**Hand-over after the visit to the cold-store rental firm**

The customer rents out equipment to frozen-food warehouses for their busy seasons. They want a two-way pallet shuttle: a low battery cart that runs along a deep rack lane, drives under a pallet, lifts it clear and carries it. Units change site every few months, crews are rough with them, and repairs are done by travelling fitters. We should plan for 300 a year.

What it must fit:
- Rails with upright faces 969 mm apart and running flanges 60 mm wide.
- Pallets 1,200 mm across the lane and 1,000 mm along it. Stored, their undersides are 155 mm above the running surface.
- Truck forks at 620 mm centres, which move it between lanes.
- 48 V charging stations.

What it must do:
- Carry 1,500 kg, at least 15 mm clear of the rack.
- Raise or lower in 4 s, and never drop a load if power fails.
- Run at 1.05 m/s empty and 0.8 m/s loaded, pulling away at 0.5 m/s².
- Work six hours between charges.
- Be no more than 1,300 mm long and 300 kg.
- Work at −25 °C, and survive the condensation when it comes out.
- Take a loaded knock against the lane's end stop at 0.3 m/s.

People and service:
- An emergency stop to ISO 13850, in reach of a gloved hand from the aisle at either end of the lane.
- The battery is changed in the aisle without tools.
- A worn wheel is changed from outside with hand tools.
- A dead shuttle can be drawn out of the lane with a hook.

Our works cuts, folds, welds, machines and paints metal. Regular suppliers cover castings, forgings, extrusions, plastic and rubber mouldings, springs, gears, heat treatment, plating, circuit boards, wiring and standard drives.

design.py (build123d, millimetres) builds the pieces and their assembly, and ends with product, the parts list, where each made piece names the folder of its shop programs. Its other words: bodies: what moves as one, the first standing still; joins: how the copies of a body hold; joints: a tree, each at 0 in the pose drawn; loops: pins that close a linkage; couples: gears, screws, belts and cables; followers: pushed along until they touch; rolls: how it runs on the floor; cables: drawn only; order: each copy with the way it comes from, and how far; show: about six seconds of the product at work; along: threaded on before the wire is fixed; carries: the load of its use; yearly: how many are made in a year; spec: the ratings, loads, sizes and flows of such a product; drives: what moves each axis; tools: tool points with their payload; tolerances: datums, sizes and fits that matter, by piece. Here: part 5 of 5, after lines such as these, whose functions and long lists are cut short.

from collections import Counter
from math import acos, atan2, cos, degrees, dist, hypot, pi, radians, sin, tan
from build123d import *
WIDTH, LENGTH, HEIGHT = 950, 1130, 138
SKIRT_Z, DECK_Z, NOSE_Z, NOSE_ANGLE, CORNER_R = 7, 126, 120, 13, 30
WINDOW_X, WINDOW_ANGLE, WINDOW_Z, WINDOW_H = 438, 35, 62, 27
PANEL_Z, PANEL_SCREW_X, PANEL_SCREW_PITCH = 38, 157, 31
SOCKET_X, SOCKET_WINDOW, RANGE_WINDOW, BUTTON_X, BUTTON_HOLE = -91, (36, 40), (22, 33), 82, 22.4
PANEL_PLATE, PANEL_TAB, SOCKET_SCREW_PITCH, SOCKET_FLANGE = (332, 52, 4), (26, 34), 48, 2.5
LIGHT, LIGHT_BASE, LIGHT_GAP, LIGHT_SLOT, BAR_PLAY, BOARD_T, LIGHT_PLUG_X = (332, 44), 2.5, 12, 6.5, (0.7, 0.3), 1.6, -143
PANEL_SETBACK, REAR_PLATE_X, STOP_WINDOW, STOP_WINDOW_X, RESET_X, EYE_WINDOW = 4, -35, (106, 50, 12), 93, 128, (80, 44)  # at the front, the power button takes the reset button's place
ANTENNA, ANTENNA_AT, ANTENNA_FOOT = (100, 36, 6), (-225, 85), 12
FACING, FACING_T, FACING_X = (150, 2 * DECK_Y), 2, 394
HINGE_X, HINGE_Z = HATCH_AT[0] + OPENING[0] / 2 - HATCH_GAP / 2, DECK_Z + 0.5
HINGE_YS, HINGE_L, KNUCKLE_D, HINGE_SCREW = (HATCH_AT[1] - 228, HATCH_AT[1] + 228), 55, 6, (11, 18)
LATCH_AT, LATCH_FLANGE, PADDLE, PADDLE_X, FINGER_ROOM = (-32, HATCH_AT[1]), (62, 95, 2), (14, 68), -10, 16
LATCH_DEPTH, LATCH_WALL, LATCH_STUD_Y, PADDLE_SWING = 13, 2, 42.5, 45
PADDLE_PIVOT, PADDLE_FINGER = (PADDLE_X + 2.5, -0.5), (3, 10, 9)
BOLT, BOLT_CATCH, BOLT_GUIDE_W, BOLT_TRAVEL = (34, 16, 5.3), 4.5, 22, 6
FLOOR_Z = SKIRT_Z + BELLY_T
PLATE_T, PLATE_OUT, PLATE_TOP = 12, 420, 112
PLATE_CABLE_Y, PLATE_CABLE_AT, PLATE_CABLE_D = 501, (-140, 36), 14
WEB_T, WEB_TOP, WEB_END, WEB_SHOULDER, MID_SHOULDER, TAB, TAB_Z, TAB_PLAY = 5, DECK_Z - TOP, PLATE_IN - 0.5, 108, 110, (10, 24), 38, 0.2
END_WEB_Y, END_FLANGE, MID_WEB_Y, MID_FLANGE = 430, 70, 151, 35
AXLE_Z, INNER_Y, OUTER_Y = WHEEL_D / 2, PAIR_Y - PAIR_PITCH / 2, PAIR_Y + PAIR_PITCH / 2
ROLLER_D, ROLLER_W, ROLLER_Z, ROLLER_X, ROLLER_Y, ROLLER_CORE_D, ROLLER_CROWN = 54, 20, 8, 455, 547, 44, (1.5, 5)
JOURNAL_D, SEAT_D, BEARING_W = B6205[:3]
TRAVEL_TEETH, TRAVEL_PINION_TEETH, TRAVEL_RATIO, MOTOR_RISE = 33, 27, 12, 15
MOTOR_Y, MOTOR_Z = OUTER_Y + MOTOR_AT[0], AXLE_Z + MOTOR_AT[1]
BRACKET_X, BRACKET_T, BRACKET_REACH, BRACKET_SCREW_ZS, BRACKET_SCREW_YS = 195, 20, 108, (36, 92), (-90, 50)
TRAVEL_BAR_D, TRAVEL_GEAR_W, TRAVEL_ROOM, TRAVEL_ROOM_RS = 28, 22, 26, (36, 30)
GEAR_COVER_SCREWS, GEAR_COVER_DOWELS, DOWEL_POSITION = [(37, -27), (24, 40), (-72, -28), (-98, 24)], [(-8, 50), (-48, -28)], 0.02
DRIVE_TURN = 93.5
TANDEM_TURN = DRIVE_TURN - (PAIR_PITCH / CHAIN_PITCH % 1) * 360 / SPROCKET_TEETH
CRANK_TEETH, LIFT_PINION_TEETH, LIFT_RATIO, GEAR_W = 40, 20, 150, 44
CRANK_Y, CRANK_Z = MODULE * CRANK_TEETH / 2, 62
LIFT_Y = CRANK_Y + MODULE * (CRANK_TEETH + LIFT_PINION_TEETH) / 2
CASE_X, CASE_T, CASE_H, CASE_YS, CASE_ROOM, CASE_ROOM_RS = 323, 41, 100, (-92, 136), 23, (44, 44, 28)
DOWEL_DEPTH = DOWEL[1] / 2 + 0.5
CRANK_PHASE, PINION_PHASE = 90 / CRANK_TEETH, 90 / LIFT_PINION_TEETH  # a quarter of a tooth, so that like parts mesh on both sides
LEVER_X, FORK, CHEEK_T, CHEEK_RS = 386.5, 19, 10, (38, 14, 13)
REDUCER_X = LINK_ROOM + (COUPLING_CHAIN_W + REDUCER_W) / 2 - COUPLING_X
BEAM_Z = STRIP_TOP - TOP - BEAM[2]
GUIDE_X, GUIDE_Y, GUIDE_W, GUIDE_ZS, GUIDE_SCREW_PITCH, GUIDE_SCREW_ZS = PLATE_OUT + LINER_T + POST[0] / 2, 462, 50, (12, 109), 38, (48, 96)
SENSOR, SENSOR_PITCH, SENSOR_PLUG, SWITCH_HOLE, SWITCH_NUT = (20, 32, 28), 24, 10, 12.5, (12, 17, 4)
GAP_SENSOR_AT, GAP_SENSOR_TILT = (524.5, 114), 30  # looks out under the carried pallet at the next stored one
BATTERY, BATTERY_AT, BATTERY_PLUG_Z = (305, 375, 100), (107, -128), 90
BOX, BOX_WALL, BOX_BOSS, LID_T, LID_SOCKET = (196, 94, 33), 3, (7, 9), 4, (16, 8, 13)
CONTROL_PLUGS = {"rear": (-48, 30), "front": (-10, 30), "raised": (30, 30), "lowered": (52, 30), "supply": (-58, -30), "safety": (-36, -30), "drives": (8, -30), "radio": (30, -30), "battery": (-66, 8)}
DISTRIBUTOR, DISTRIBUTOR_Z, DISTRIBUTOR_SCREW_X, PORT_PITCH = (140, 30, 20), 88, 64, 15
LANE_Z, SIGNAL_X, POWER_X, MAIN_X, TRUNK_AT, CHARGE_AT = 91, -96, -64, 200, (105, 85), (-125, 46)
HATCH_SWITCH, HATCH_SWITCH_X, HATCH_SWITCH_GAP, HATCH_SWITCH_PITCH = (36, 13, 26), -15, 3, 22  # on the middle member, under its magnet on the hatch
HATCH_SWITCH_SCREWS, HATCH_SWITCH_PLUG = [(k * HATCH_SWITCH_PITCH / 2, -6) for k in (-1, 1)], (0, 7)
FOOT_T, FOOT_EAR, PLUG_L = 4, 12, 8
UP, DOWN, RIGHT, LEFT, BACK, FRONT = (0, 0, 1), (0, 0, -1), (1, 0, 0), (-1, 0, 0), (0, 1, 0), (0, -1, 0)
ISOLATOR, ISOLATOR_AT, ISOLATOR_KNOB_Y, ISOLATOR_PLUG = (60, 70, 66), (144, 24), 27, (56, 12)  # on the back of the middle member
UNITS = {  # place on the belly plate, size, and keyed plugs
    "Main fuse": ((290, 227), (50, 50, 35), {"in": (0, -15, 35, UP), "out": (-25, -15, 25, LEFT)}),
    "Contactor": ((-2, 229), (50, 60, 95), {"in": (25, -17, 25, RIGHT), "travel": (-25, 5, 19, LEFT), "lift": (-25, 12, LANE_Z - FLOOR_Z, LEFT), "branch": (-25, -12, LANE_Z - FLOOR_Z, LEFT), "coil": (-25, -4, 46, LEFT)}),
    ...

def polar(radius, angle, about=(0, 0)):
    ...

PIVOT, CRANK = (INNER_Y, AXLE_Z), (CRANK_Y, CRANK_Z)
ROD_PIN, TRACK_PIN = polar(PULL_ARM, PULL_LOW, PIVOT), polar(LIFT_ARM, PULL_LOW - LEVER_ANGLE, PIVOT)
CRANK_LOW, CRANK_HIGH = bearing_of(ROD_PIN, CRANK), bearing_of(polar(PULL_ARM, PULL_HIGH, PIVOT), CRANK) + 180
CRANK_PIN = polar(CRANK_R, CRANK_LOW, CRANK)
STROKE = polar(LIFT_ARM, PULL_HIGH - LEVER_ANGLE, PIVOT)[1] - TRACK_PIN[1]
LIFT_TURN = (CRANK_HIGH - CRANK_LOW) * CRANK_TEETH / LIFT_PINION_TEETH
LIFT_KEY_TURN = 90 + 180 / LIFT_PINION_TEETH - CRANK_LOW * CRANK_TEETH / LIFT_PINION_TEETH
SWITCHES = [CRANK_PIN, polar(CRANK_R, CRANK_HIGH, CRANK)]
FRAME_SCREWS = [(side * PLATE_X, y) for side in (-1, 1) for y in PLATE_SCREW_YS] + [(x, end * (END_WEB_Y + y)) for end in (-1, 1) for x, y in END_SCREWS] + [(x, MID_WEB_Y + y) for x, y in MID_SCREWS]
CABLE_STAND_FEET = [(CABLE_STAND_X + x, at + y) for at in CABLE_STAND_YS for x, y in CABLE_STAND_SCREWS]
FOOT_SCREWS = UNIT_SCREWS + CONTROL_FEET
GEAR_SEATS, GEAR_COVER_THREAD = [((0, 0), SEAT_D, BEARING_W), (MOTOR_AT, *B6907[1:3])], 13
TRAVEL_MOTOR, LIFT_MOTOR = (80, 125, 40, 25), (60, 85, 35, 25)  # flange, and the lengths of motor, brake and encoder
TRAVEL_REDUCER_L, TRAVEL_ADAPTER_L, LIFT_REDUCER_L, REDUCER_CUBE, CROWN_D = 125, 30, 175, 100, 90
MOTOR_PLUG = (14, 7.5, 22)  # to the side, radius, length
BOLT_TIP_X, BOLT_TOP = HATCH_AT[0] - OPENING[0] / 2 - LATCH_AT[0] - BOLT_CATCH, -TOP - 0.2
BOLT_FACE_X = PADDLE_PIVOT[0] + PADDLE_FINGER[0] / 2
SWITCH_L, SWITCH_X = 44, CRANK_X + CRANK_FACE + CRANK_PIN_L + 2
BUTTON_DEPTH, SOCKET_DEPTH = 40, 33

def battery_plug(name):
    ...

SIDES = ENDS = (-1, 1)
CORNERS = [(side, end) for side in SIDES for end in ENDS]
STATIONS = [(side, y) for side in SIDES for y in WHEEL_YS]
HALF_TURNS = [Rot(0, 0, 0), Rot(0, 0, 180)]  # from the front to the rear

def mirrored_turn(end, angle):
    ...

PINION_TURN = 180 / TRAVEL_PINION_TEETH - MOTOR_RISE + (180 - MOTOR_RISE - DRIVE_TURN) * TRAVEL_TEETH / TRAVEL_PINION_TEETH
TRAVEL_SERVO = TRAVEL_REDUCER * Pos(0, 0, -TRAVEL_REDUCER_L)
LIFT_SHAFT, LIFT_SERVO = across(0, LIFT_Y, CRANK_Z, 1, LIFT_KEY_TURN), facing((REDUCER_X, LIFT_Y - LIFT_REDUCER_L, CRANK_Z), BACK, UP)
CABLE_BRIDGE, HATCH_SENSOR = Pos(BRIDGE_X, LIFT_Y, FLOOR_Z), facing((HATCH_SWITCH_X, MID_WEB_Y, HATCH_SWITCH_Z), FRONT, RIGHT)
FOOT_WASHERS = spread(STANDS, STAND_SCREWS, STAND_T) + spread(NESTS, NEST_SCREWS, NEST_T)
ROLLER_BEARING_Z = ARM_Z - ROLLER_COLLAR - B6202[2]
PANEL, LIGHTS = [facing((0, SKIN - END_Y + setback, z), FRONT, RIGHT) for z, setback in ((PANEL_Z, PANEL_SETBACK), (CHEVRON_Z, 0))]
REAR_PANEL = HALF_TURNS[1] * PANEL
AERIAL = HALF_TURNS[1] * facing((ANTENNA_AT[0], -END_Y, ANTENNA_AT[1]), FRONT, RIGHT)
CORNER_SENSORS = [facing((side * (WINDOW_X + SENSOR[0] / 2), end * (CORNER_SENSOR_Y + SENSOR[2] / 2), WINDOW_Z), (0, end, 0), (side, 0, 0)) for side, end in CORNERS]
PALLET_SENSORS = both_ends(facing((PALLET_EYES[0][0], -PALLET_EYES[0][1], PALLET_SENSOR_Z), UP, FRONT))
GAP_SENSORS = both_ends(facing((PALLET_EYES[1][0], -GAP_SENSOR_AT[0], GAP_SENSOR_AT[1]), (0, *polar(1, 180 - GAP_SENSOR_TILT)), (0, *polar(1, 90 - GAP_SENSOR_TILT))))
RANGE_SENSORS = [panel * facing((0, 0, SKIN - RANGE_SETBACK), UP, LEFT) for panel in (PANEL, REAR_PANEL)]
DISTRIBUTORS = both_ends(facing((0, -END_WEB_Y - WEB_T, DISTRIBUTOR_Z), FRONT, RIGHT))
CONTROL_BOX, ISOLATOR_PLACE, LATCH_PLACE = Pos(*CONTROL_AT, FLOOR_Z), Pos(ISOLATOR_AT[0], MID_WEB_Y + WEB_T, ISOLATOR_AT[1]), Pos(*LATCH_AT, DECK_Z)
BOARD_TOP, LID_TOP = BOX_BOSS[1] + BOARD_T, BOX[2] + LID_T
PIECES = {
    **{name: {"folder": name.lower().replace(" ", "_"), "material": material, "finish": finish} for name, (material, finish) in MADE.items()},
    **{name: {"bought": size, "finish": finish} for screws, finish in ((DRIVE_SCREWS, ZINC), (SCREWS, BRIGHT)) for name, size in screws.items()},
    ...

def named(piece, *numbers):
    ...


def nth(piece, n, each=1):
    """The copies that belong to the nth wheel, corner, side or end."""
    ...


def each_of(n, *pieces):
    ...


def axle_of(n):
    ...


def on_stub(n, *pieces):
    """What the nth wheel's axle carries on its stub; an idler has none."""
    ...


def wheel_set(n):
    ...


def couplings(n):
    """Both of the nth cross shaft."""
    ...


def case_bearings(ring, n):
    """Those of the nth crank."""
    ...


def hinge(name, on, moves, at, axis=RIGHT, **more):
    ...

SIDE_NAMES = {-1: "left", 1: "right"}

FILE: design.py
CORNER_NAMES = [f"{SIDE_NAMES[side]} {'front' if end < 0 else 'rear'}" for side, end in CORNERS]
WHEEL_NAMES = {1: "left front wheel", 2: "left second wheel", 3: "left tandem wheel", 5: "right front wheel", 6: "right second wheel", 7: "right tandem wheel"}

BODIES = {
    "frame": ["Belly plate-1"],
    "drive axle": [*wheel_set(4), *wheel_set(8), *couplings(2), *each_of(1, "Travel shaft", "Travel gear"), *nth("Shaft bearing inner", 1, 2), *nth("Travel key", 1, 4), "Gear key-5", *named("Shaft circlip", 2, 3), "Steady bearing inner-1"],
    **{name: wheel_set(n) for n, name in WHEEL_NAMES.items()},
    "travel pinion": [*each_of(1, "Travel output", "Travel pinion"), *nth("Pinion bearing inner", 1, 2), "Travel key-5"],
    "travel rotor": ["Travel rotor-1"],
    "lift shaft": [*each_of(1, "Lift shaft", "Lift output", "Reducer key", "Shaft circlip"), *nth("Lift key", 1, 4), *couplings(1), *nth("Lift pinion", 1, 2), *named("Case bearing inner", 5, 6, 11, 12)],
    "lift rotor": ["Lift rotor-1"],
    "hatch": ["Hatch-1", "Hatch magnet-1", "Latch body-1", *nth("Latch nut", 1, 2), *nth("Hinge flap", 1, 2), *nth("Hinge screw", 2, 4), *nth("Battery pad", 1, 2)],
    "paddle": ["Latch paddle-1"],
    "bolt": ["Latch bolt-1"],
}
JOINTS = [
    hinge("travel", "frame", "drive axle", (0, OUTER_Y, AXLE_Z), LEFT),
    *[hinge(name, "frame", name, (STATIONS[n - 1][0] * PLATE_OUT, STATIONS[n - 1][1], AXLE_Z), LEFT) for n, name in WHEEL_NAMES.items()],
    hinge("travel pinion", "frame", "travel pinion", (BRACKET_X, MOTOR_Y, MOTOR_Z), LEFT),
    hinge("travel rotor", "frame", "travel rotor", (0, MOTOR_Y, MOTOR_Z), LEFT),
    hinge("lift", "frame", "lift shaft", (REDUCER_X, LIFT_Y, CRANK_Z), LEFT, range=[0, round(LIFT_TURN, 1)]),
    hinge("lift rotor", "frame", "lift rotor", (REDUCER_X, LIFT_Y - LIFT_REDUCER_L, CRANK_Z), BACK),
    hinge("hatch", "frame", "hatch", (HINGE_X, HINGE_YS[0], HINGE_Z), BACK, range=[0, 150], after={"latch": PADDLE_SWING}, holds_by=["Hinge leaf-1", "Hinge flap-1"]),
    hinge("latch", "hatch", "paddle", (LATCH_AT[0] + PADDLE_PIVOT[0], LATCH_AT[1], DECK_Z + PADDLE_PIVOT[1]), FRONT, range=[0, PADDLE_SWING], holds_by="hand"),  # its own spring shuts it
    {"name": "bolt", "type": "slide", "on": "hatch", "moves": "bolt", "at": [LATCH_AT[0] + BOLT_FACE_X, LATCH_AT[1], DECK_Z + BOLT_TOP - BOLT[2] / 2], "axis": list(RIGHT), "range": [0, BOLT_TRAVEL]},
]
COUPLES = [
    {"follows": "travel pinion", "drive": "travel", "ratio": -TRAVEL_TEETH / TRAVEL_PINION_TEETH, "between": ["Travel pinion-1", "Travel gear-1"]},
    {"follows": "travel rotor", "drive": "travel pinion", "ratio": TRAVEL_RATIO, "between": ["Travel rotor-1", "Travel output-1"], "unit": True},
    {"follows": "lift rotor", "drive": "lift", "ratio": LIFT_RATIO, "between": ["Lift rotor-1", "Lift output-1"], "unit": True},
]
LOOPS, JOINS = [], [["End member-1", "Recovery eye-1", "weld"], ["End member-2", "Recovery eye-2", "weld"], ["Battery-1", "Belly plate-1", "rests"]]  # welds are MIG fillets; those of the skirt are TIG, ground flush
COVERS = {-1: "End cover-1", 1: "Rear cover-1"}
for n, side in enumerate(SIDES, 1):
    name = SIDE_NAMES[side]
    BODIES[f"{name} strip"] = [*each_of(n, "Beam", "Lifting strip", "Grip facing"), *nth("Strip stud", n, 4), *nth("Strip nut", n, 4), *nth("Track screw", n, 4), *nth("Post screw", n, 4), *nth("Track", n, 2), *nth("Guide post", n, 2)]
    JOINTS.append({"name": f"{name} strip", "type": "slide", "on": "frame", "moves": f"{name} strip", "at": [side * GUIDE_X, -GUIDE_Y, BEAM_Z], "axis": list(UP), "range": [-0.1, round(STROKE + 0.1, 1)]})
    COUPLES += [
        {"follows": f"{name} tandem wheel", "drive": "travel", "between": nth("Sprocket", n, 2), "belt": f"Chain-{n}"},
        {"follows": f"{name} rear crank", "drive": "lift", "ratio": LIFT_PINION_TEETH / CRANK_TEETH, "between": [f"Crank gear-{2 * n}", f"Lift pinion-{n}"]},
        {"follows": f"{name} front crank", "drive": f"{name} rear crank", "ratio": -1, "between": nth("Crank gear", n, 2)},
    ]
    JOINS += [[f"Side plate-{n}", other, "weld"] for other in [*nth("Bumper plate", n, 2), *nth("Roller arm", n, 2)]]
    JOINS += [[f"Side wall-{n}", cover, "weld"] for cover in COVERS.values()]
    JOINS += [[f"Fork strip-{n}", "Belly plate-1", "glue"], [f"Grip facing-{n}", f"Lifting strip-{n}", "glue"], [f"Battery pad-{n}", "Hatch-1", "glue"]]
    JOINS += [[f"Pinion bearing inner-{n}", "Travel pinion-1", "press"], [f"Cover dowel-{n}", "Motor bracket-1", "press"]]
    JOINS += [[stud, f"Lifting strip-{n}", "press"] for stud in nth("Strip stud", n, 4)]  # clinched
    JOINS += [[dowel, f"Case half-{2 * n - 1}", "press"] for dowel in nth("Case dowel", n, 2)]
    JOINS += [[ring, f"Lift pinion-{n}", "press"] for ring in nth("Case bearing inner", 3 * n, 2)]
for n, ((side, end), name) in enumerate(zip(CORNERS, CORNER_NAMES), 1):
    crank_pin, rod_pin, track_pin, pivot, crank = [[side * LEVER_X, end * y, z] for y, z in (CRANK_PIN, ROD_PIN, TRACK_PIN, PIVOT, CRANK)]
    BODIES[f"{name} crank"] = [*each_of(n, "Crank", "Crank gear", "Gear key", "Crank nut", "Pin circlip"), *case_bearings("inner", n)]
    BODIES[f"{name} rod"] = [f"Pull rod-{n}", *nth("Rod bush", n, 2)]
    BODIES[f"{name} lever"] = [*nth("Lever cheek", n, 2), *nth("Lever bush", n, 2), *nth("Lever pin", n, 2), f"Track roller inner-{n}"]
    BODIES[f"{name} track roller"] = [f"Track roller-{n}"]
    BODIES[f"{name} guide roller"] = each_of(n, "Roller core", "Roller tyre", "Roller bearing outer")
    JOINTS += [
        hinge(f"{name} crank", "frame", f"{name} crank", [side * CASE_X, *crank[1:]]),
        hinge(f"{name} rod", f"{name} crank", f"{name} rod", crank_pin),
        hinge(f"{name} lever", "frame", f"{name} lever", pivot),
        hinge(f"{name} track roller", f"{name} lever", f"{name} track roller", track_pin),
        hinge(f"{name} guide roller", "frame", f"{name} guide roller", (side * ROLLER_X, end * ROLLER_Y, ROLLER_BEARING_Z), UP),
    ]
    LOOPS += [
        {"between": [f"{name} rod", f"{name} lever"], "at": rod_pin, "axis": list(RIGHT)},
        {"between": [f"{SIDE_NAMES[side]} strip", f"{name} track roller"], "type": "slot", "at": track_pin, "axis": list(RIGHT), "along": list(BACK)},
    ]
    JOINS += [[*each_of(n, *pair), "press"] for pair in (("Roller pin", "Roller arm"), ("Roller bearing outer", "Roller core"))]
    JOINS += [[*each_of(n, "Bumper stay", "Bumper plate"), "weld"]]
    JOINS += [[dowel, f"Corner block-{n}", "press"] for dowel in nth("Web dowel", n, 2) + nth("Plate dowel", n, 2)]
    JOINS += [[*each_of(n, "Roller tyre", "Roller core"), "overmould"], [f"Gusset-{n}", COVERS[end], "weld"]]
    JOINS += [[sleeve, f"Bumper-{n}", "press"] for sleeve in nth("Bumper sleeve", n, 2)]
    JOINS += [[bush, f"Pull rod-{n}", "press"] for bush in nth("Rod bush", n, 2)] + [[ring, f"Crank-{n}", "press"] for ring in case_bearings("inner", n)]
    JOINS += [[bush, cheek, "press"] for bush, cheek in zip(nth("Lever bush", n, 2), nth("Lever cheek", n, 2))]
    JOINS += [[pin, cheek, "press"] for pin in nth("Lever pin", n, 2) for cheek in nth("Lever cheek", n, 2)]
for n in range(1, len(STATIONS) + 1):
    JOINS += [[*each_of(n, "Wheel tyre", "Wheel core"), "overmould"]] + [[ring, axle_of(n), "press"] for ring in nth("Wheel bearing inner", n, 2)]
JOINS += [[rib, "Deck-1", "weld"] for rib in nth("Deck rib", 1, 3)] + [["Light pipe-1", "Control lid-1", "press"], ["Sound vent-1", "Control lid-1", "glue"], ["Hatch magnet-1", "Hatch-1", "glue"]]


# ================================================================ order of assembly
def put(what, way=UP, travel=150, **more):
    return {"put": [what] if isinstance(what, str) else what, "from": list(way), "travel": travel, **more}


def lowered(what, *aside):
    """From above, and then sideways into its place."""
    return {"put": [what] if isinstance(what, str) else what, "path": [list(aside), [0, 0, 150]]}


def group(name, first, *steps):
    return {"group": name, "steps": [{"put": [first] if isinstance(first, str) else first}, *steps]}


def key_way(turn):
    return 0, *[round(v, 4) for v in polar(1, turn)]


def bearing_pair(place, n):
    return each_of(n, f"{place} bearing inner", f"{place} bearing outer")


def frame_steps():
    """Each side is welded and coated by itself; both are then screwed and dowelled to the members, on a surface plate."""
    steps = []
    for s, side in enumerate(SIDES, 1):
        corners = list(zip((2 * s - 1, 2 * s), ENDS))
        ends = [step for n, end in corners for step in (put(f"Bumper plate-{n}", (0, end, 0)), put(f"Bumper stay-{n}"), put(f"Roller arm-{n}", (side, 0, 0)))]
        steps.append(group(f"side {s}", f"Side plate-{s}", *ends))
    for e, end in enumerate(ENDS, 1):
        out = (0, end, 0)
        blocks = [step for n in (e, e + 2) for step in (put(f"Corner block-{n}", (0, -end, 0)), put(nth("Web dowel", n, 2), out), put(nth("Web screw", n, 2), out))]
        steps.append(group(f"member {e}", f"End member-{e}", put(f"Recovery eye-{e}", out), *blocks))
    steps += [group("middle member", "Middle member-1", put(named("Middle block", 1, 2)), put(nth("Web screw", 3, 4), FRONT))]
    steps += [{"put": ["@side 1"]}, *[put(f"@{name}", RIGHT, 120) for name in ("member 1", "middle member", "member 2")]]
    steps += [put(nth("Plate dowel", 1, 4), LEFT), put(nth("Plate screw", 1, 6), LEFT), put("@side 2", RIGHT, 120), put(nth("Plate dowel", 2, 4), RIGHT), put(nth("Plate screw", 2, 6), RIGHT)]
    steps += [put(named("Shim pack", 16, 17, 18, 19)), put(named("Stay screw", 1, 3), BACK, 30), put(named("Stay screw", 2, 4), FRONT, 30)]
    steps += [put("Belly plate-1", DOWN), put(nth("Belly screw", 1, len(FRAME_SCREWS)), DOWN), put(named("Fork strip", 1, 2), DOWN)]
    steps += [put(named("Cable stand", 1, 2)), put(named("Belly screw", *range(len(FRAME_SCREWS) + 1, len(FRAME_SCREWS + CABLE_STAND_FEET) + 1)), DOWN)]
    steps += [put(named("Plate grommet", 1, 2), LEFT), put(named("Plate grommet", 3, 4, 5), RIGHT)]
    for n, (side, end) in enumerate(CORNERS, 1):
        out, inward, (on_plate, in_block) = (side, 0, 0), (-side, 0, 0), nth("Guide liner", n, 2)
        cap = [put(f"Guide cap-{n // 2 + 1}"), put(nth("Cap screw", n // 2 + 1, 2))] if end < 0 else []
        steps += [
            group(f"guide {n}", f"Guide block-{n}", put(in_block, inward), put(nth("Liner screw", 2 * n, 2), inward), *cap),
            put(on_plate, out), put(nth("Liner screw", 2 * n - 1, 2), out), put(f"@guide {n}", out), lowered(nth("Guide screw", n, 4), -60 * side, 0, 0),
            group(f"roller {n}", f"Roller core-{n}", put(f"Roller tyre-{n}", in_place="poured"), put(bearing_pair("Roller", n), DOWN)),
            put(f"Roller pin-{n}", DOWN), put(f"@roller {n}", DOWN), put(f"Roller washer-{n}", DOWN), put(f"Roller screw-{n}", DOWN),
        ]
    return steps


def wheel_steps():
    """Each lever is lowered in by itself, and its wheel's housing is pushed through it."""
    steps = []
    for n, (side, end) in enumerate(CORNERS, 1):
        out, cheeks, bushes = (side, 0, 0), nth("Lever cheek", n, 2), nth("Lever bush", n, 2)
        steps += [
            group(f"rod {n}", f"Pull rod-{n}", put(nth("Rod bush", n, 2), out)),
            group(f"lever {n}", cheeks[1], put(bushes[1], (-side, 0, 0)), put(nth("Lever pin", n, 2), out), put(each_of(n, "Track roller inner", "Track roller"), out),
                  put(f"Track-{n}", (0, end, 0)), put(f"@rod {n}", out), put(cheeks[0], out), put(bushes[0], out)),
            put(f"@lever {n}"),
        ]
    for n, (side, y) in enumerate(STATIONS, 1):
        out, inward, up_key = (side, 0, 0), (-side, 0, 0), key_way(DRIVE_TURN if y == OUTER_Y else TANDEM_TURN)
        steps += [
            group(f"wheel unit {n}", axle_of(n), put(f"Bearing cap-{n}", inward), put(bearing_pair("Wheel", 2 * n - 1), inward), put(f"Bearing spacer-{n}", inward), put(bearing_pair("Wheel", 2 * n), inward),
                  put(f"Wheel housing-{n}", inward), put(f"Axle nut-{n}", inward), *[put(key, up_key) for key in on_stub(n, "Axle key")]),
            put(f"@wheel unit {n}", out), put(nth("Housing screw", n, 4), out),
            *([put(f"Lever circlip-{n // 2 + n % 2}", inward, 40)] if abs(y) == INNER_Y else []),
            *[put(sprocket, inward, 60) for sprocket in on_stub(n, "Sprocket")], *[put(screw, up_key) for screw in on_stub(n, "Hub screw")],
            group(f"wheel {n}", f"Wheel core-{n}", put(f"Wheel tyre-{n}", in_place="poured")),
            put(f"@wheel {n}", out), put(f"Wheel ring-{n}", out), put(nth("Wheel screw", n, 4), out),
        ]
    return steps


def hub_steps(n, way, turn):
    return put(f"Coupling-{n}", way, 40), put(f"Coupling screw-{n}", key_way(turn))


def lift_steps():
    """Each gear case goes in by itself, outward into the side plate and the rods' eyes; the gearmotor and its shaft drop in between them."""
    steps, up_key = [], key_way(LIFT_KEY_TURN)
    for s, side in enumerate(SIDES, 1):
        out, inward, mine = (side, 0, 0), (-side, 0, 0), (2 * s - 1, 2 * s)
        case = [put(nth("Case dowel", s, 2), inward), *[put(bearing_pair("Case", 6 * s - k), inward) for k in (5, 3, 1)]]
        for n, end in zip(mine, ENDS):
            case += [put(f"Crank-{n}", out), put(f"Gear key-{n}", key_way(mirrored_turn(end, CRANK_LOW) - side * CRANK_PHASE), 10), put(f"Crank gear-{n}", inward)]
        case += [put(f"Lift pinion-{s}", inward), *[put(bearing_pair("Case", 6 * s - k), inward) for k in (4, 2, 0)], put(f"Lift key-{s}", up_key, 20), put(f"Case half-{2 * s}", inward), put(named("Crank nut", *mine), inward)]
        case += [put(nth("Pillar", s, 4), out), put(nth("Case bolt", s, 6), inward), put(nth("Case sleeve", s, 2), out), put(nth("Case nut", s, 2), out), *hub_steps(mine[0], inward, LIFT_KEY_TURN)]
        steps += [
            group(f"gear case {s}", f"Case half-{2 * s - 1}", *case),
            lowered(f"@gear case {s}", -40 * side, 0, 0), put(nth("Pillar washer", s, 4), out), put(nth("Pillar screw", s, 4), out), put(named("Pin circlip", *mine), out),
        ]
    return steps + [
        group("lift switches", "Switch cover-1", put(named("Lift switch", 1, 2), RIGHT), put(named("Switch nut", 3, 4), LEFT), put(named("Switch nut", 1, 2), RIGHT)),
        put("Crank cover-1", LEFT), put(named("Window screw", 1, 2), LEFT), put("@lift switches", RIGHT), put(named("Window screw", 3, 4), RIGHT),
        group("lift drive", "Lift shaft-1", put("Reducer key-1", up_key), put(each_of(1, "Lift reducer", "Lift output", "Lift motor", "Lift rotor", "Lift brake", "Lift encoder"), LEFT, 200),
              put("Shaft circlip-1", LEFT), put(named("Lift key", 3, 4), up_key), *hub_steps(2, LEFT, LIFT_KEY_TURN), *hub_steps(4, RIGHT, LIFT_KEY_TURN)),
        put("@lift drive"), put(named("Shim pack", 1, 2), LEFT, 20), put(named("Shim pack", 3, 4), RIGHT, 20), lowered(nth("Reducer screw", 1, 4), 0, 60, 0),
        put(named("Coupling chain", 1, 2), in_place="opened"),
    ]


def travel_steps():
    """The pinion's bearings are pressed on at the bench; the gear is laid into mesh between them, and both slide onto their keys together.
    The shaft is set true to each drive axle by the shims next to that coupling; the bracket takes its direction from the shaft before its screws are tightened."""
    up_key = key_way(DRIVE_TURN)
    return [
        put(named("Travel key", 1, 2), up_key), *hub_steps(5, RIGHT, DRIVE_TURN), *hub_steps(7, LEFT, DRIVE_TURN),
        put(named("Shim pack", 11, 12, 13, 14)), put(named("Chain shoe", 1, 2)), put(named("Long belly screw", 3, 4, 5, 6), DOWN), put(named("Chain", 1, 2), in_place="opened"),
        group("travel gearmotor", each_of(1, "Travel reducer", "Travel output", "Travel motor", "Travel rotor", "Travel brake", "Travel encoder"), put("Travel key-5", key_way(PINION_TURN))),
        group("gear pair", "Travel pinion-1", put(bearing_pair("Pinion", 1), LEFT), put(bearing_pair("Pinion", 2), RIGHT), put("Travel gear-1", key_way(-MOTOR_RISE), 80)),
        group("travel drive", "Motor bracket-1", put(bearing_pair("Shaft", 1), RIGHT), put("Travel shaft-1", LEFT),
              put("@travel gearmotor", LEFT, 80), put(nth("Motor screw", 1, 4), RIGHT), put("Gear key-5", up_key), put("@gear pair", RIGHT),
              put(bearing_pair("Shaft", 2), RIGHT), put("Shaft circlip-2", RIGHT), put(nth("Cover dowel", 1, 2), RIGHT), put("Gear cover-1", RIGHT), put(nth("Cover screw", 1, 4), RIGHT),
              put(bearing_pair("Steady", 1), LEFT), put("Shaft circlip-3", LEFT), put("Shaft steady-1", LEFT), put(named("Travel key", 3, 4), up_key), *hub_steps(6, LEFT, DRIVE_TURN), *hub_steps(8, RIGHT, DRIVE_TURN)),
        put(named("Shim pack", 9, 10)), put("@travel drive"), lowered(named("Shim pack", 5, 6), 30, 0, 0), lowered(named("Shim pack", 7, 8), -30, 0, 0),
        put(nth("Bracket screw", 1, 4), BACK), put(named("Long belly screw", 1, 2), DOWN),
        put(named("Coupling chain", 3, 4), in_place="opened"),
    ]


def electric_steps():
    steps = [put(named("Grommet", 1, 2), FRONT), put(named("Grommet", 3, 4), BACK), lowered([*named("Grommet", 5, 6), "Power grommet-1"], 0, 60, 0)]
    steps += [
        lowered(named("Grommet", 7, 8) + named("Power grommet", 2, 3), 0, -20, 0), put("Cable bridge-1"), put(named("Bridge screw", 1, 2)),
        put("Hatch switch-1", FRONT, 30), put(named("Hatch switch screw", 1, 2), FRONT, 40),
        put("Isolator-1"), lowered(named("Isolator screw", 1, 2), 0, -20, 0), put(each_of(1, *UNITS)),
        group("lid", "Control lid-1", put(nth("Lid socket", 1, len(CONTROL_PLUGS))), put(each_of(1, "Light pipe", "Sound vent"))),
        group("controller", "Control box-1", put("Control board-1"), put(nth("Board screw", 1, 4)), put("@lid"), put(nth("Lid screw", 1, 4))),
        put("@controller"), put(named("Foot screw", *range(len(FOOT_WASHERS) + 1, len(FOOT_WASHERS + FOOT_SCREWS) + 1))),
        put("Torque arm-1"), put("Shim pack-15"), lowered(named("Arm screw", 1, 2), 0, -100, 0), put("Arm screw-3", BACK),
    ]
    for e, end in enumerate(ENDS, 1):
        out, above = (0, end, 0), key_way(90 + end * GAP_SENSOR_TILT)
        steps += [
            put(f"Distributor-{e}", out), put(nth("Distributor screw", e, 2), out),
            group(f"stand {e}", f"Sensor stand-{e}", put(f"Pallet sensor-{e}", out), put(nth("Sensor screw", e + 2, 2), out), put(f"Gap sensor-{e}", above), put(nth("Sensor screw", e + 4, 2), above)),
            put(f"@stand {e}"), put(nth("Foot washer", e, 2)), put(nth("Foot screw", e, 2)),
        ]
    for n, (side, _) in enumerate(CORNERS, 1):
        steps += [put(what, (side, 0, 0)) for what in (f"Sensor bracket-{n}", nth("Corner screw", n, 2), f"Lane-end sensor-{n}", nth("Sensor screw", n + 6, 2))]
    return steps + [put(named("Battery guide", 1, 2)), put(nth("Foot washer", 2, 4)), put(nth("Foot screw", 2, 4)), put("Battery-1")]


def cover_steps():
    steps = [
        group("front panel", "Panel plate-1", put("Range sensor-1", BACK), put(nth("Sensor screw", 1, 2), LEFT, 40), put("Charging socket-1", BACK), put(named("Socket screw", 1, 2), BACK),
              put(each_of(1, "Stop button", "Power button"), FRONT), put(named("Button nut", 1, 2), BACK)),
        group("rear panel", "Rear plate-1", put("Range sensor-2", FRONT), put(nth("Sensor screw", 2, 2), RIGHT, 40), put(["Stop button-2", "Reset button-1"], BACK), put(named("Button nut", 3, 4), FRONT)),
    ]
    skirt = [
        put("Side wall-1", LEFT), put("Rear cover-1"), put("Side wall-2", RIGHT), put(nth("Gusset", 1, 4)),
        put(nth("Panel sleeve", 1, 4), BACK), put("@front panel", BACK), put(nth("Panel screw", 1, 4), FRONT),
        put(nth("Panel sleeve", 2, 4), FRONT), put("@rear panel", FRONT), put(nth("Rear screw", 1, 4), BACK), put("Antenna-1", BACK), put("Switch nut-5", FRONT),
    ]
    for e, end in enumerate(ENDS, 1):
        out, inward = (0, end, 0), (0, -end, 0)
        skirt += [put(f"Light guide-{e}", inward), put(nth("Lens screw", e, 4), out), put(nth("Light spacer", e, 4), inward), put(f"Light board-{e}", inward), put(nth("Light screw", e, 4), inward)]
    steps += [group("skirt", "End cover-1", *skirt), put("@skirt"), put(nth("Skirt screw", 1, 8), LEFT), put(nth("Skirt screw", 2, 8), RIGHT)]
    for e, end in enumerate(ENDS, 1):
        steps += [put(what, (0, end, 0)) for what in (nth("Bumper", e, 2), nth("Bumper sleeve", e, 4), nth("Bumper screw", e, 4))]
    return steps + [
        *[group(f"beam {n}", f"Beam-{n}", put(nth("Guide post", n, 2), DOWN), put(nth("Post screw", n, 4))) for n in (1, 2)],
        put("@beam 1"), put("@beam 2"), put(nth("Track screw", 1, 8)),
        *[group(f"strip {n}", f"Lifting strip-{n}", put(nth("Strip stud", n, 4)), put(f"Grip facing-{n}")) for n in (1, 2)],
        put("@strip 1"), put("@strip 2"), put(nth("Strip nut", 1, 8), DOWN),
        group("hatch", "Hatch-1", put(each_of(1, "Latch body", "Latch paddle", "Latch bolt")), put(named("Latch nut", 1, 2), DOWN),
              *[put(each_of(n, "Hinge leaf", "Hinge flap"), DOWN) for n in (1, 2)], put(nth("Hinge screw", 2, 4)), put([*named("Battery pad", 1, 2), "Hatch magnet-1"], DOWN)),
        group("deck", "Deck-1", put(nth("Deck rib", 1, 3), DOWN), put("@hatch", DOWN), put(nth("Hinge screw", 1, 4)), put(nth("Ledge", 1, 4), DOWN), put(named("Deck screw", *range(5, 13)))),
        put("@deck"), put(nth("Deck screw", 1, 4)),
    ]


# ================================================================ cables
def cable(d, finish, *corners):
    """A cable on the frame: straight from corner to corner, and bent at a little over three diameters."""
    points = [Vector(corner) for corner in corners]
    ways = [(b - a).normalized() for a, b in zip(points, points[1:])]
    through = [(points[0], ways[0])]
    for point, before, after in zip(points[1:], ways, ways[1:]):
        reach = 3.2 * d * tan(radians(before.get_angle(after)) / 2)
        through += [(point - before * reach, before), (point + after * reach, after)]
    through.append((points[-1], ways[-1]))
    return {"d": d, "finish": finish, "through": [["frame", *[[round(v, 2) for v in vector] for vector in pair]] for pair in through]}


def plug(name, port):
    at, _, plugs = UNITS[name]
    *place, way = plugs[port]
    return tuple(Vector(*at, FLOOR_Z) + Vector(place) + Vector(way) * PLUG_L)


def board_plug(port, height=LID_TOP + LID_SOCKET[2]):
    return point_on(CONTROL_BOX, *CONTROL_PLUGS[port], height)


def point_on(place, *at):
    return tuple((place * Pos(*at)).position)


def motor_plugs(servo, motor):
    return [point_on(servo, motor[0] / 2 + MOTOR_PLUG[1] - 1, k * MOTOR_PLUG[0], -length) for k, length in ((1, motor[1]), (-1, sum(motor[1:])))]


def rising(point, z):
    return point, (*point[:2], z)


def falling(point, z):
    return rising(point, z)[::-1]


POWER, MOTOR_LEAD, FEEDBACK, BUS, SIGNAL, SAFETY = "red rubber", "orange rubber", "green rubber", "#6a3d9a rubber", "black rubber", "yellow rubber"
LIFT_LANE, BRANCH_LANE = (POWER_X - 3.5, LANE_Z), (POWER_X + 4, LANE_Z)
TRUNK_LANE, BUS_LANE, STOP_LANE, COIL_LANE = (SIGNAL_X, LANE_Z + 3), (SIGNAL_X - 6, LANE_Z - 3), (SIGNAL_X, LANE_Z - 6), (SIGNAL_X + 6.5, LANE_Z - 3)
AERIAL_LANE, HATCH_LANE = (SIGNAL_X - 7, LANE_Z + 4.5), (SIGNAL_X + 7, LANE_Z + 4.5)
PILOT_LANE, REMOTE_LANE = (CHARGE_AT[0] - 7, CHARGE_AT[1] - 3), (CHARGE_AT[0] + 6.5, CHARGE_AT[1] - 3)


def lane(run, *ys):
    return [(run[0], y, run[1]) for y in ys]


def at_rear(run):
    """The same place in the rear member's grommet."""
    return run[0] - SIGNAL_X - TRUNK_AT[0], run[1] - LANE_Z + TRUNK_AT[1]


def past_motor(run):
    """Rearward, round the travel motor's encoder."""
    x, z = at_rear(run)
    return lane(run, 200) + lane((x - 28, z), 255, 365) + lane((x, z), 412)


def power_cables():
    charge, socket = battery_plug("charge"), point_on(PANEL, SOCKET_X, 0, -PANEL_PLATE[2] - SOCKET_DEPTH)
    lift, branch, drive, converter = plug("Contactor", "lift"), plug("Contactor", "branch"), plug("Lift drive", "power"), plug("Converter", "in")
    fuse, chopper = plug("Main fuse", "in"), plug("Brake chopper", "link")
    switched, fused = [point_on(ISOLATOR_PLACE, k * (ISOLATOR[0] / 2 + PLUG_L), *ISOLATOR_PLUG) for k in (-1, 1)]
    return [
        cable(11, POWER, battery_plug("main"), (MAIN_X, fuse[1], BATTERY_PLUG_Z), *falling(fuse, BATTERY_PLUG_Z)),
        cable(11, POWER, plug("Main fuse", "out"), fused),
        cable(11, POWER, switched, plug("Contactor", "in")),
        cable(6, POWER, plug("Lift drive", "link"), plug("Chopper fuse", "in")),
        cable(6, POWER, *rising(plug("Chopper fuse", "out"), 80), (chopper[0], -225, 80), *falling(chopper, 80)),
        cable(10, POWER, plug("Contactor", "travel"), plug("Travel drive", "power")),
        cable(8, POWER, lift, *lane(LIFT_LANE, lift[1], drive[1]), (LIFT_LANE[0], *drive[1:]), drive),
        cable(6, POWER, branch, *lane(BRANCH_LANE, branch[1], converter[1]), converter),
        cable(8, POWER, charge, (charge[0], -342, charge[2]), *lane(CHARGE_AT, -342, -452), (socket[0], -495, socket[2]), socket),
        cable(5, POWER, *rising(plug("Converter", "control"), 78), *falling(board_plug("supply"), 78)),
        cable(5, POWER, *rising(plug("Converter", "relay"), 67), *falling(plug("Safety relay", "supply"), 67)),
    ]


def motor_cables():
    (travel, travel_code), (lift, lift_code) = motor_plugs(TRAVEL_SERVO, TRAVEL_MOTOR), motor_plugs(LIFT_SERVO, LIFT_MOTOR)
    return [
        cable(9, MOTOR_LEAD, travel, (-140, *travel[1:]), *falling(plug("Travel drive", "motor"), travel[2])),
        cable(5, FEEDBACK, travel_code, (plug("Travel drive", "encoder")[0], *travel_code[1:]), *falling(plug("Travel drive", "encoder"), travel[2])),
        cable(7, MOTOR_LEAD, lift, (lift[0], -230, lift[2]), *falling(plug("Lift drive", "motor"), lift[2])),
        cable(5, FEEDBACK, lift_code, (lift_code[0], -235, lift[2]), *falling(plug("Lift drive", "encoder"), lift[2])),
    ]


def control_cables():
    front, rear = [point_on(at, DISTRIBUTOR[0] / 2 + PLUG_L, 0, DISTRIBUTOR[2] - 7) for at in DISTRIBUTORS]
    data, coil, stop, bus = battery_plug("data"), plug("Contactor", "coil"), plug("Safety relay", "stop"), plug("Travel drive", "bus in")
    row, radio, aerial = board_plug("drives")[1], plug("Radio", "control"), plug("Radio", "antenna")
    mushroom, antenna = point_on(REAR_PANEL, BUTTON_X, 0, -BUTTON_DEPTH), point_on(AERIAL, 0, 0, -ANTENNA_FOOT)
    reset, spare = [point_on(REAR_PANEL, x, 0, -BUTTON_DEPTH) for x in (RESET_X, BUTTON_X + 6)]
    hatch, guard = point_on(HATCH_SENSOR, *HATCH_SWITCH_PLUG, HATCH_SWITCH[1] + PLUG_L), plug("Safety relay", "hatch")
    pilot, socket = plug("Safety relay", "pilot"), point_on(PANEL, SOCKET_X - 9, 0, -PANEL_PLATE[2] - SOCKET_DEPTH)
    link, front_stop = point_on(PANEL, SOCKET_X + 9, -6, -PANEL_PLATE[2] - SOCKET_DEPTH), point_on(PANEL, BUTTON_X, -6, -BUTTON_DEPTH)
    remote, button = plug("Converter", "remote"), point_on(PANEL, RESET_X, -4, -BUTTON_DEPTH)
    cables = [
        cable(8, SIGNAL, *rising(board_plug("front"), DISTRIBUTOR_Z), (TRUNK_AT[0], *front[1:]), front),
        cable(8, SIGNAL, *rising(board_plug("rear"), 100), *lane((SIGNAL_X, 100), board_plug("rear")[1], -300), *lane(TRUNK_LANE, -230), *past_motor(TRUNK_LANE), *lane(at_rear(TRUNK_LANE), rear[1]), rear),
        cable(6, BUS, *rising(board_plug("drives"), 100), (-130, row, 100), *falling(plug("Lift drive", "bus in"), 100)),
        cable(6, BUS, *rising(plug("Lift drive", "bus out"), BUS_LANE[1]), *lane(BUS_LANE, -232, 175), *falling(bus, BUS_LANE[1])),
        cable(5, BUS, data, (data[0], board_plug("battery")[1], data[2]), *falling(board_plug("battery"), data[2])),
        cable(5, SIGNAL, *rising(board_plug("radio"), 107), (radio[0], row, 107), *falling(radio, 107)),
        cable(3, SIGNAL, *rising(aerial, 110), (AERIAL_LANE[0], -120, 110), *lane(AERIAL_LANE, -60), *past_motor(AERIAL_LANE), *lane(at_rear(AERIAL_LANE), 462),
              *[(x, 490, 110) for x in (at_rear(AERIAL_LANE)[0], antenna[0])], (antenna[0], 525, antenna[2]), antenna),
        cable(4, SIGNAL, remote, (REMOTE_LANE[0], *remote[1:]), *lane(REMOTE_LANE, -415, -442), *[(x, -465, 24) for x in (REMOTE_LANE[0], RESET_X)], (RESET_X, -505, button[2]), button),
        cable(5, SAFETY, pilot, (PILOT_LANE[0], *pilot[1:]), *lane(PILOT_LANE, -415, -456), (socket[0], -498, socket[2]), socket),
        cable(4, SAFETY, link, *[(x, -500, link[2]) for x in (link[0], front_stop[0])], front_stop),
        cable(5, SAFETY, mushroom, (mushroom[0], 495, mushroom[2]), *lane(at_rear(STOP_LANE), 470), *past_motor(STOP_LANE)[::-1], *lane(STOP_LANE, stop[1]), *falling(stop, STOP_LANE[1])),
        cable(3, SAFETY, reset, (reset[0], 508, reset[2]), (spare[0], 508, spare[2]), spare),
        cable(4, SAFETY, hatch, (hatch[0], 110, hatch[2]), (HATCH_LANE[0], 65, hatch[2]), *lane(HATCH_LANE, 45, -170), *[(x, -215, 110) for x in (HATCH_LANE[0], guard[0])], *falling(guard, 110)),
        cable(4, SAFETY, *rising(plug("Brake chopper", "thermostat"), 70), *falling(plug("Safety relay", "thermostat"), 70)),
        cable(5, SAFETY, coil, (COIL_LANE[0], *coil[1:]), *lane(COIL_LANE, 180, -388), (-160, -388, 90), *falling(plug("Safety relay", "coil"), 90)),
        cable(5, SAFETY, *rising(plug("Safety relay", "control"), 76), (-150, row, 76), (-60, row, 85), *falling(board_plug("safety"), 85)),
        *[cable(5, SIGNAL, board_plug(port, LID_TOP - LID_SOCKET[1]), board_plug(port, BOARD_TOP)) for port in CONTROL_PLUGS],
    ]
    for k, (port, (y, z)) in enumerate(zip(("raised", "lowered"), SWITCHES[::-1])):
        outside, through, low, inside, over = 458 + 8 * k, PLATE_CABLE_AT[0] + 2.3 - 4.6 * k, PLATE_CABLE_AT[1], 272 + 8 * k, 84 - 8 * k
        run = [(SWITCH_X + SWITCH_L, y, z), (outside, y, z), (outside, -90, z), *[(x, through, low) for x in (outside, inside)], (inside, -300, low), (inside, board_plug(port)[1], over)]
        cables.append(cable(4, SIGNAL, *run, *falling(board_plug(port), over)))
    return cables

def end_cables(end):
    """From a distributor's ports, numbered from the left, to the sensors and the light board of that end, and at the front to the power button's ring light."""
    port = lambda k, y: [((k - 4.5) * PORT_PITCH, v, DISTRIBUTOR_Z) for v in (y, -END_WEB_Y - WEB_T - DISTRIBUTOR[2] - PLUG_L)]
    back_of = lambda sensor, beyond=0: point_on(sensor, 0, 0, -SENSOR[2] - SENSOR_PLUG - beyond)
    pallet, ranging, turn = back_of(PALLET_SENSORS[0]), back_of(HALF_TURNS[end > 0] * RANGE_SENSORS[end > 0]), back_of(GAP_SENSORS[0], 17)
    light, button = point_on(LIGHTS, LIGHT_PLUG_X, 0, -LIGHT_BASE - LIGHT_GAP - BOARD_T), point_on(PANEL, RESET_X, 4, -BUTTON_DEPTH)
    left, right = [[back_of(sensor), *[(x, -PLATE_CABLE_Y, WINDOW_Z) for x in (back_of(sensor)[0], side * 360)]] for side, sensor in zip(SIDES, CORNER_SENSORS[::2])]
    runs = [
        [*left, (-300, -480, DISTRIBUTOR_Z), *port(1, -480)],
        [(-100, -512, DISTRIBUTOR_Z), (-70, -498, DISTRIBUTOR_Z), *port(3, -498)],  # the light board's lead forks, as it needs three signals
        [light, (light[0], -512, DISTRIBUTOR_Z), *port(4, -512)],
        [ranging, (0, -497, PANEL_Z), *port(5, -497)],
        [*rising(pallet, 60), (120, pallet[1], 60), (80, -495, DISTRIBUTOR_Z), *port(6, -495)],
        [*right, (300, -485, 72), (140, -485, 72), (100, -485, DISTRIBUTOR_Z), *port(7, -485)],
        [back_of(GAP_SENSORS[0]), turn, *port(8, turn[1])],
    ]
    if end < 0:
        runs.append([button, *[(x, -482, button[2]) for x in (RESET_X, port(2, 0)[0][0])], *port(2, -482)])
    return [cable(4, SIGNAL, *[(-end * x, -end * y, z) for x, y, z in run]) for run in runs]


# Every cable carries its own return; a pair of power cores is drawn as one round lead
# Bundles are tied at each grommet, and the leads to the panels have a loop for lifting the skirt; ties and loops are left out
# 48 V, 45 A (100 A for 3 s): battery -> 60 A fuse -> isolator -> contactor, 2 x 10 mm2. The contactor's box fills the drives' 4 mF through 22 ohm (2.5 A) for 0.5 s before it closes.
#   Charged at 54.6 V, 20 A from the front socket through the pack's 30 A fuse, 2 x 4 mm2; the pack keeps that port dead until it senses a charger.
#   Contactor -> travel drive, 2 x 6 mm2 -> travel motor (26 A, 65 A peak) and its 24 V brake, orange; its encoder, green.
#   Contactor -> 25 A fuse -> lift drive, 2 x 2.5 mm2 -> lift motor (11 A, 20 A peak) and its 24 V brake, orange; its encoder, green.
#   Lift drive's DC link, which both drives share -> 10 A time-lag fuse -> brake chopper, 2 x 2.5 mm2: above 57 V it burns what a full or cold pack refuses, 590 J (19 A for 0.6 s) a lowering
#   or a loaded stop. If its switch fails shut, its thermostat drops the contactor, and the steady 16 to 18 A blow that fuse.
# 24 V, 4 A: 5 A branch ahead of the contacts -> converter -> control board and safety relay. The power button latches the converter's remote input; off, the rail and with it the contactor drop.
#   Control board -> lift drive -> travel drive: CAN, 24 V for logic, the brakes' switched 24 V, and safe torque off, violet. Battery management: CAN, violet.
#   Both stop buttons and the hatch switch, two channels each, the charging socket's pilot and the chopper's thermostat, all in series -> safety relay. Yellow.
#   The front stop button is on four more cores of the pilot's lead, which run on from the socket.
#   Its four contacts carry the contactor's coil and, through the control board, both safe torque off channels and the brakes' 24 V; the controller only reads its state.
#   24 V -> reset button (on two more cores of the rear stop button's lead) -> the contactor's mirror contact -> the relay's start input, which acts when the button is let go.
#   Control board -> a distributor at each end -> two lane-end sensors, pallet, gap and range sensor, light board (two ports), and the power button's second pole and light at the front.
#   Control board -> both lift switches, and the radio -> antenna. Each lead to the board ends in a sealed socket in the lid of its box.
# 5 V, 0.3 A and 3.3 V, 0.2 A: regulators on the control board. No fan: the drives are cooled through the belly plate.
CABLES = power_cables() + motor_cables() + control_cables() + end_cables(-1) + end_cables(1)


# ================================================================ tolerances
def gear_case_half(joint_z, way):
    """Its dowel holes are reamed in the set-up that bores its bearing seats, and are gauged from the joint face and those seats."""
    seat_z = joint_z + way * (BEARING_W / 2 + TRAVEL_ROOM * (way > 0))
    return {
        "general": "ISO 2768-mK",
        "datums": [[10 - BRACKET_REACH, 0, joint_z], *[[x + diameter / 2, y, seat_z] for (x, y), diameter, _ in GEAR_SEATS]],
        "features": [{"at": [*at, joint_z + way * DOWEL_DEPTH / 2], "size": "H7", "position": DOWEL_POSITION} for at in GEAR_COVER_DOWELS],
    }


product = {
    "name": "Two-way pallet shuttle for cold storage",
    "yearly": 300,
    "pieces": PIECES,
    "bodies": BODIES,
    "joins": JOINS,
    "joints": JOINTS,
    "loops": LOOPS,
    "couples": COUPLES,
    "followers": [{"joint": "bolt", "between": ["Latch bolt-1", "Latch paddle-1"], "toward": -1}],
    "rolls": {"along": list(BACK), "wheels": [["travel", "Wheel tyre-4"], ["travel", "Wheel tyre-8"], *[[name, f"Wheel tyre-{n}"] for n, name in WHEEL_NAMES.items()]], "driven_by": "travel"},
    "drives": [
        {"joint": "travel", "by": ["Travel motor-1", "Travel rotor-1"], "rated": 43, "peak": 108, "speed": 1200, "brake": True},  # 3.2 N m x 12 x 33 / 27 x 0.92; 1.05 m/s; loaded, it takes 17 N m to roll and 61 at 0.5 m/s2
        {"joint": "lift", "by": ["Lift motor-1", "Lift rotor-1"], "rated": 170, "peak": 280, "speed": 120, "brake": True},  # 1.27 N m x 150 x 0.9; 3 s a stroke; loaded, with friction, 129 N m rms and 184 at mid-stroke
    ],
    "tools": [{"on": f"Grip facing-{n}", "at": [side * FACING_X, 0, HEIGHT], "payload_kg": 750} for n, side in enumerate(SIDES, 1)],
    # Pallets are 1,200 across and 1,000 along the lane, or 1,200 along it if their outer boards are 145 wide.
    "carries": [{"on": named("Grip facing", 1, 2), "newtons": 14700}],
    "cables": CABLES,
    "tolerances": {"Motor bracket": gear_case_half(BRACKET_T, -1), "Gear cover": gear_case_half(0, 1)},
    "order": frame_steps() + wheel_steps() + lift_steps() + travel_steps() + electric_steps() + cover_steps(),
    "show": [
        {"light": True, "seconds": 0.5},
        {"move": {"travel": -720}, "seconds": 1.5},
        {"move": {"lift": round(LIFT_TURN, 1)}, "seconds": 1.5},
        {"move": {"travel": 0}, "seconds": 1.5},
        {"move": {"lift": 0}, "seconds": 1.5},
    ],
    "spec": {
        "grams": 250000,
        "volts": 48,
        "run_hours": 6,
        "work": [{"drive": "lift", "by": "motor", "out": f"{name} strip", "travel": 40, "newtons": 7350, "rated": 170000} for name in SIDE_NAMES.values()],
    },
}
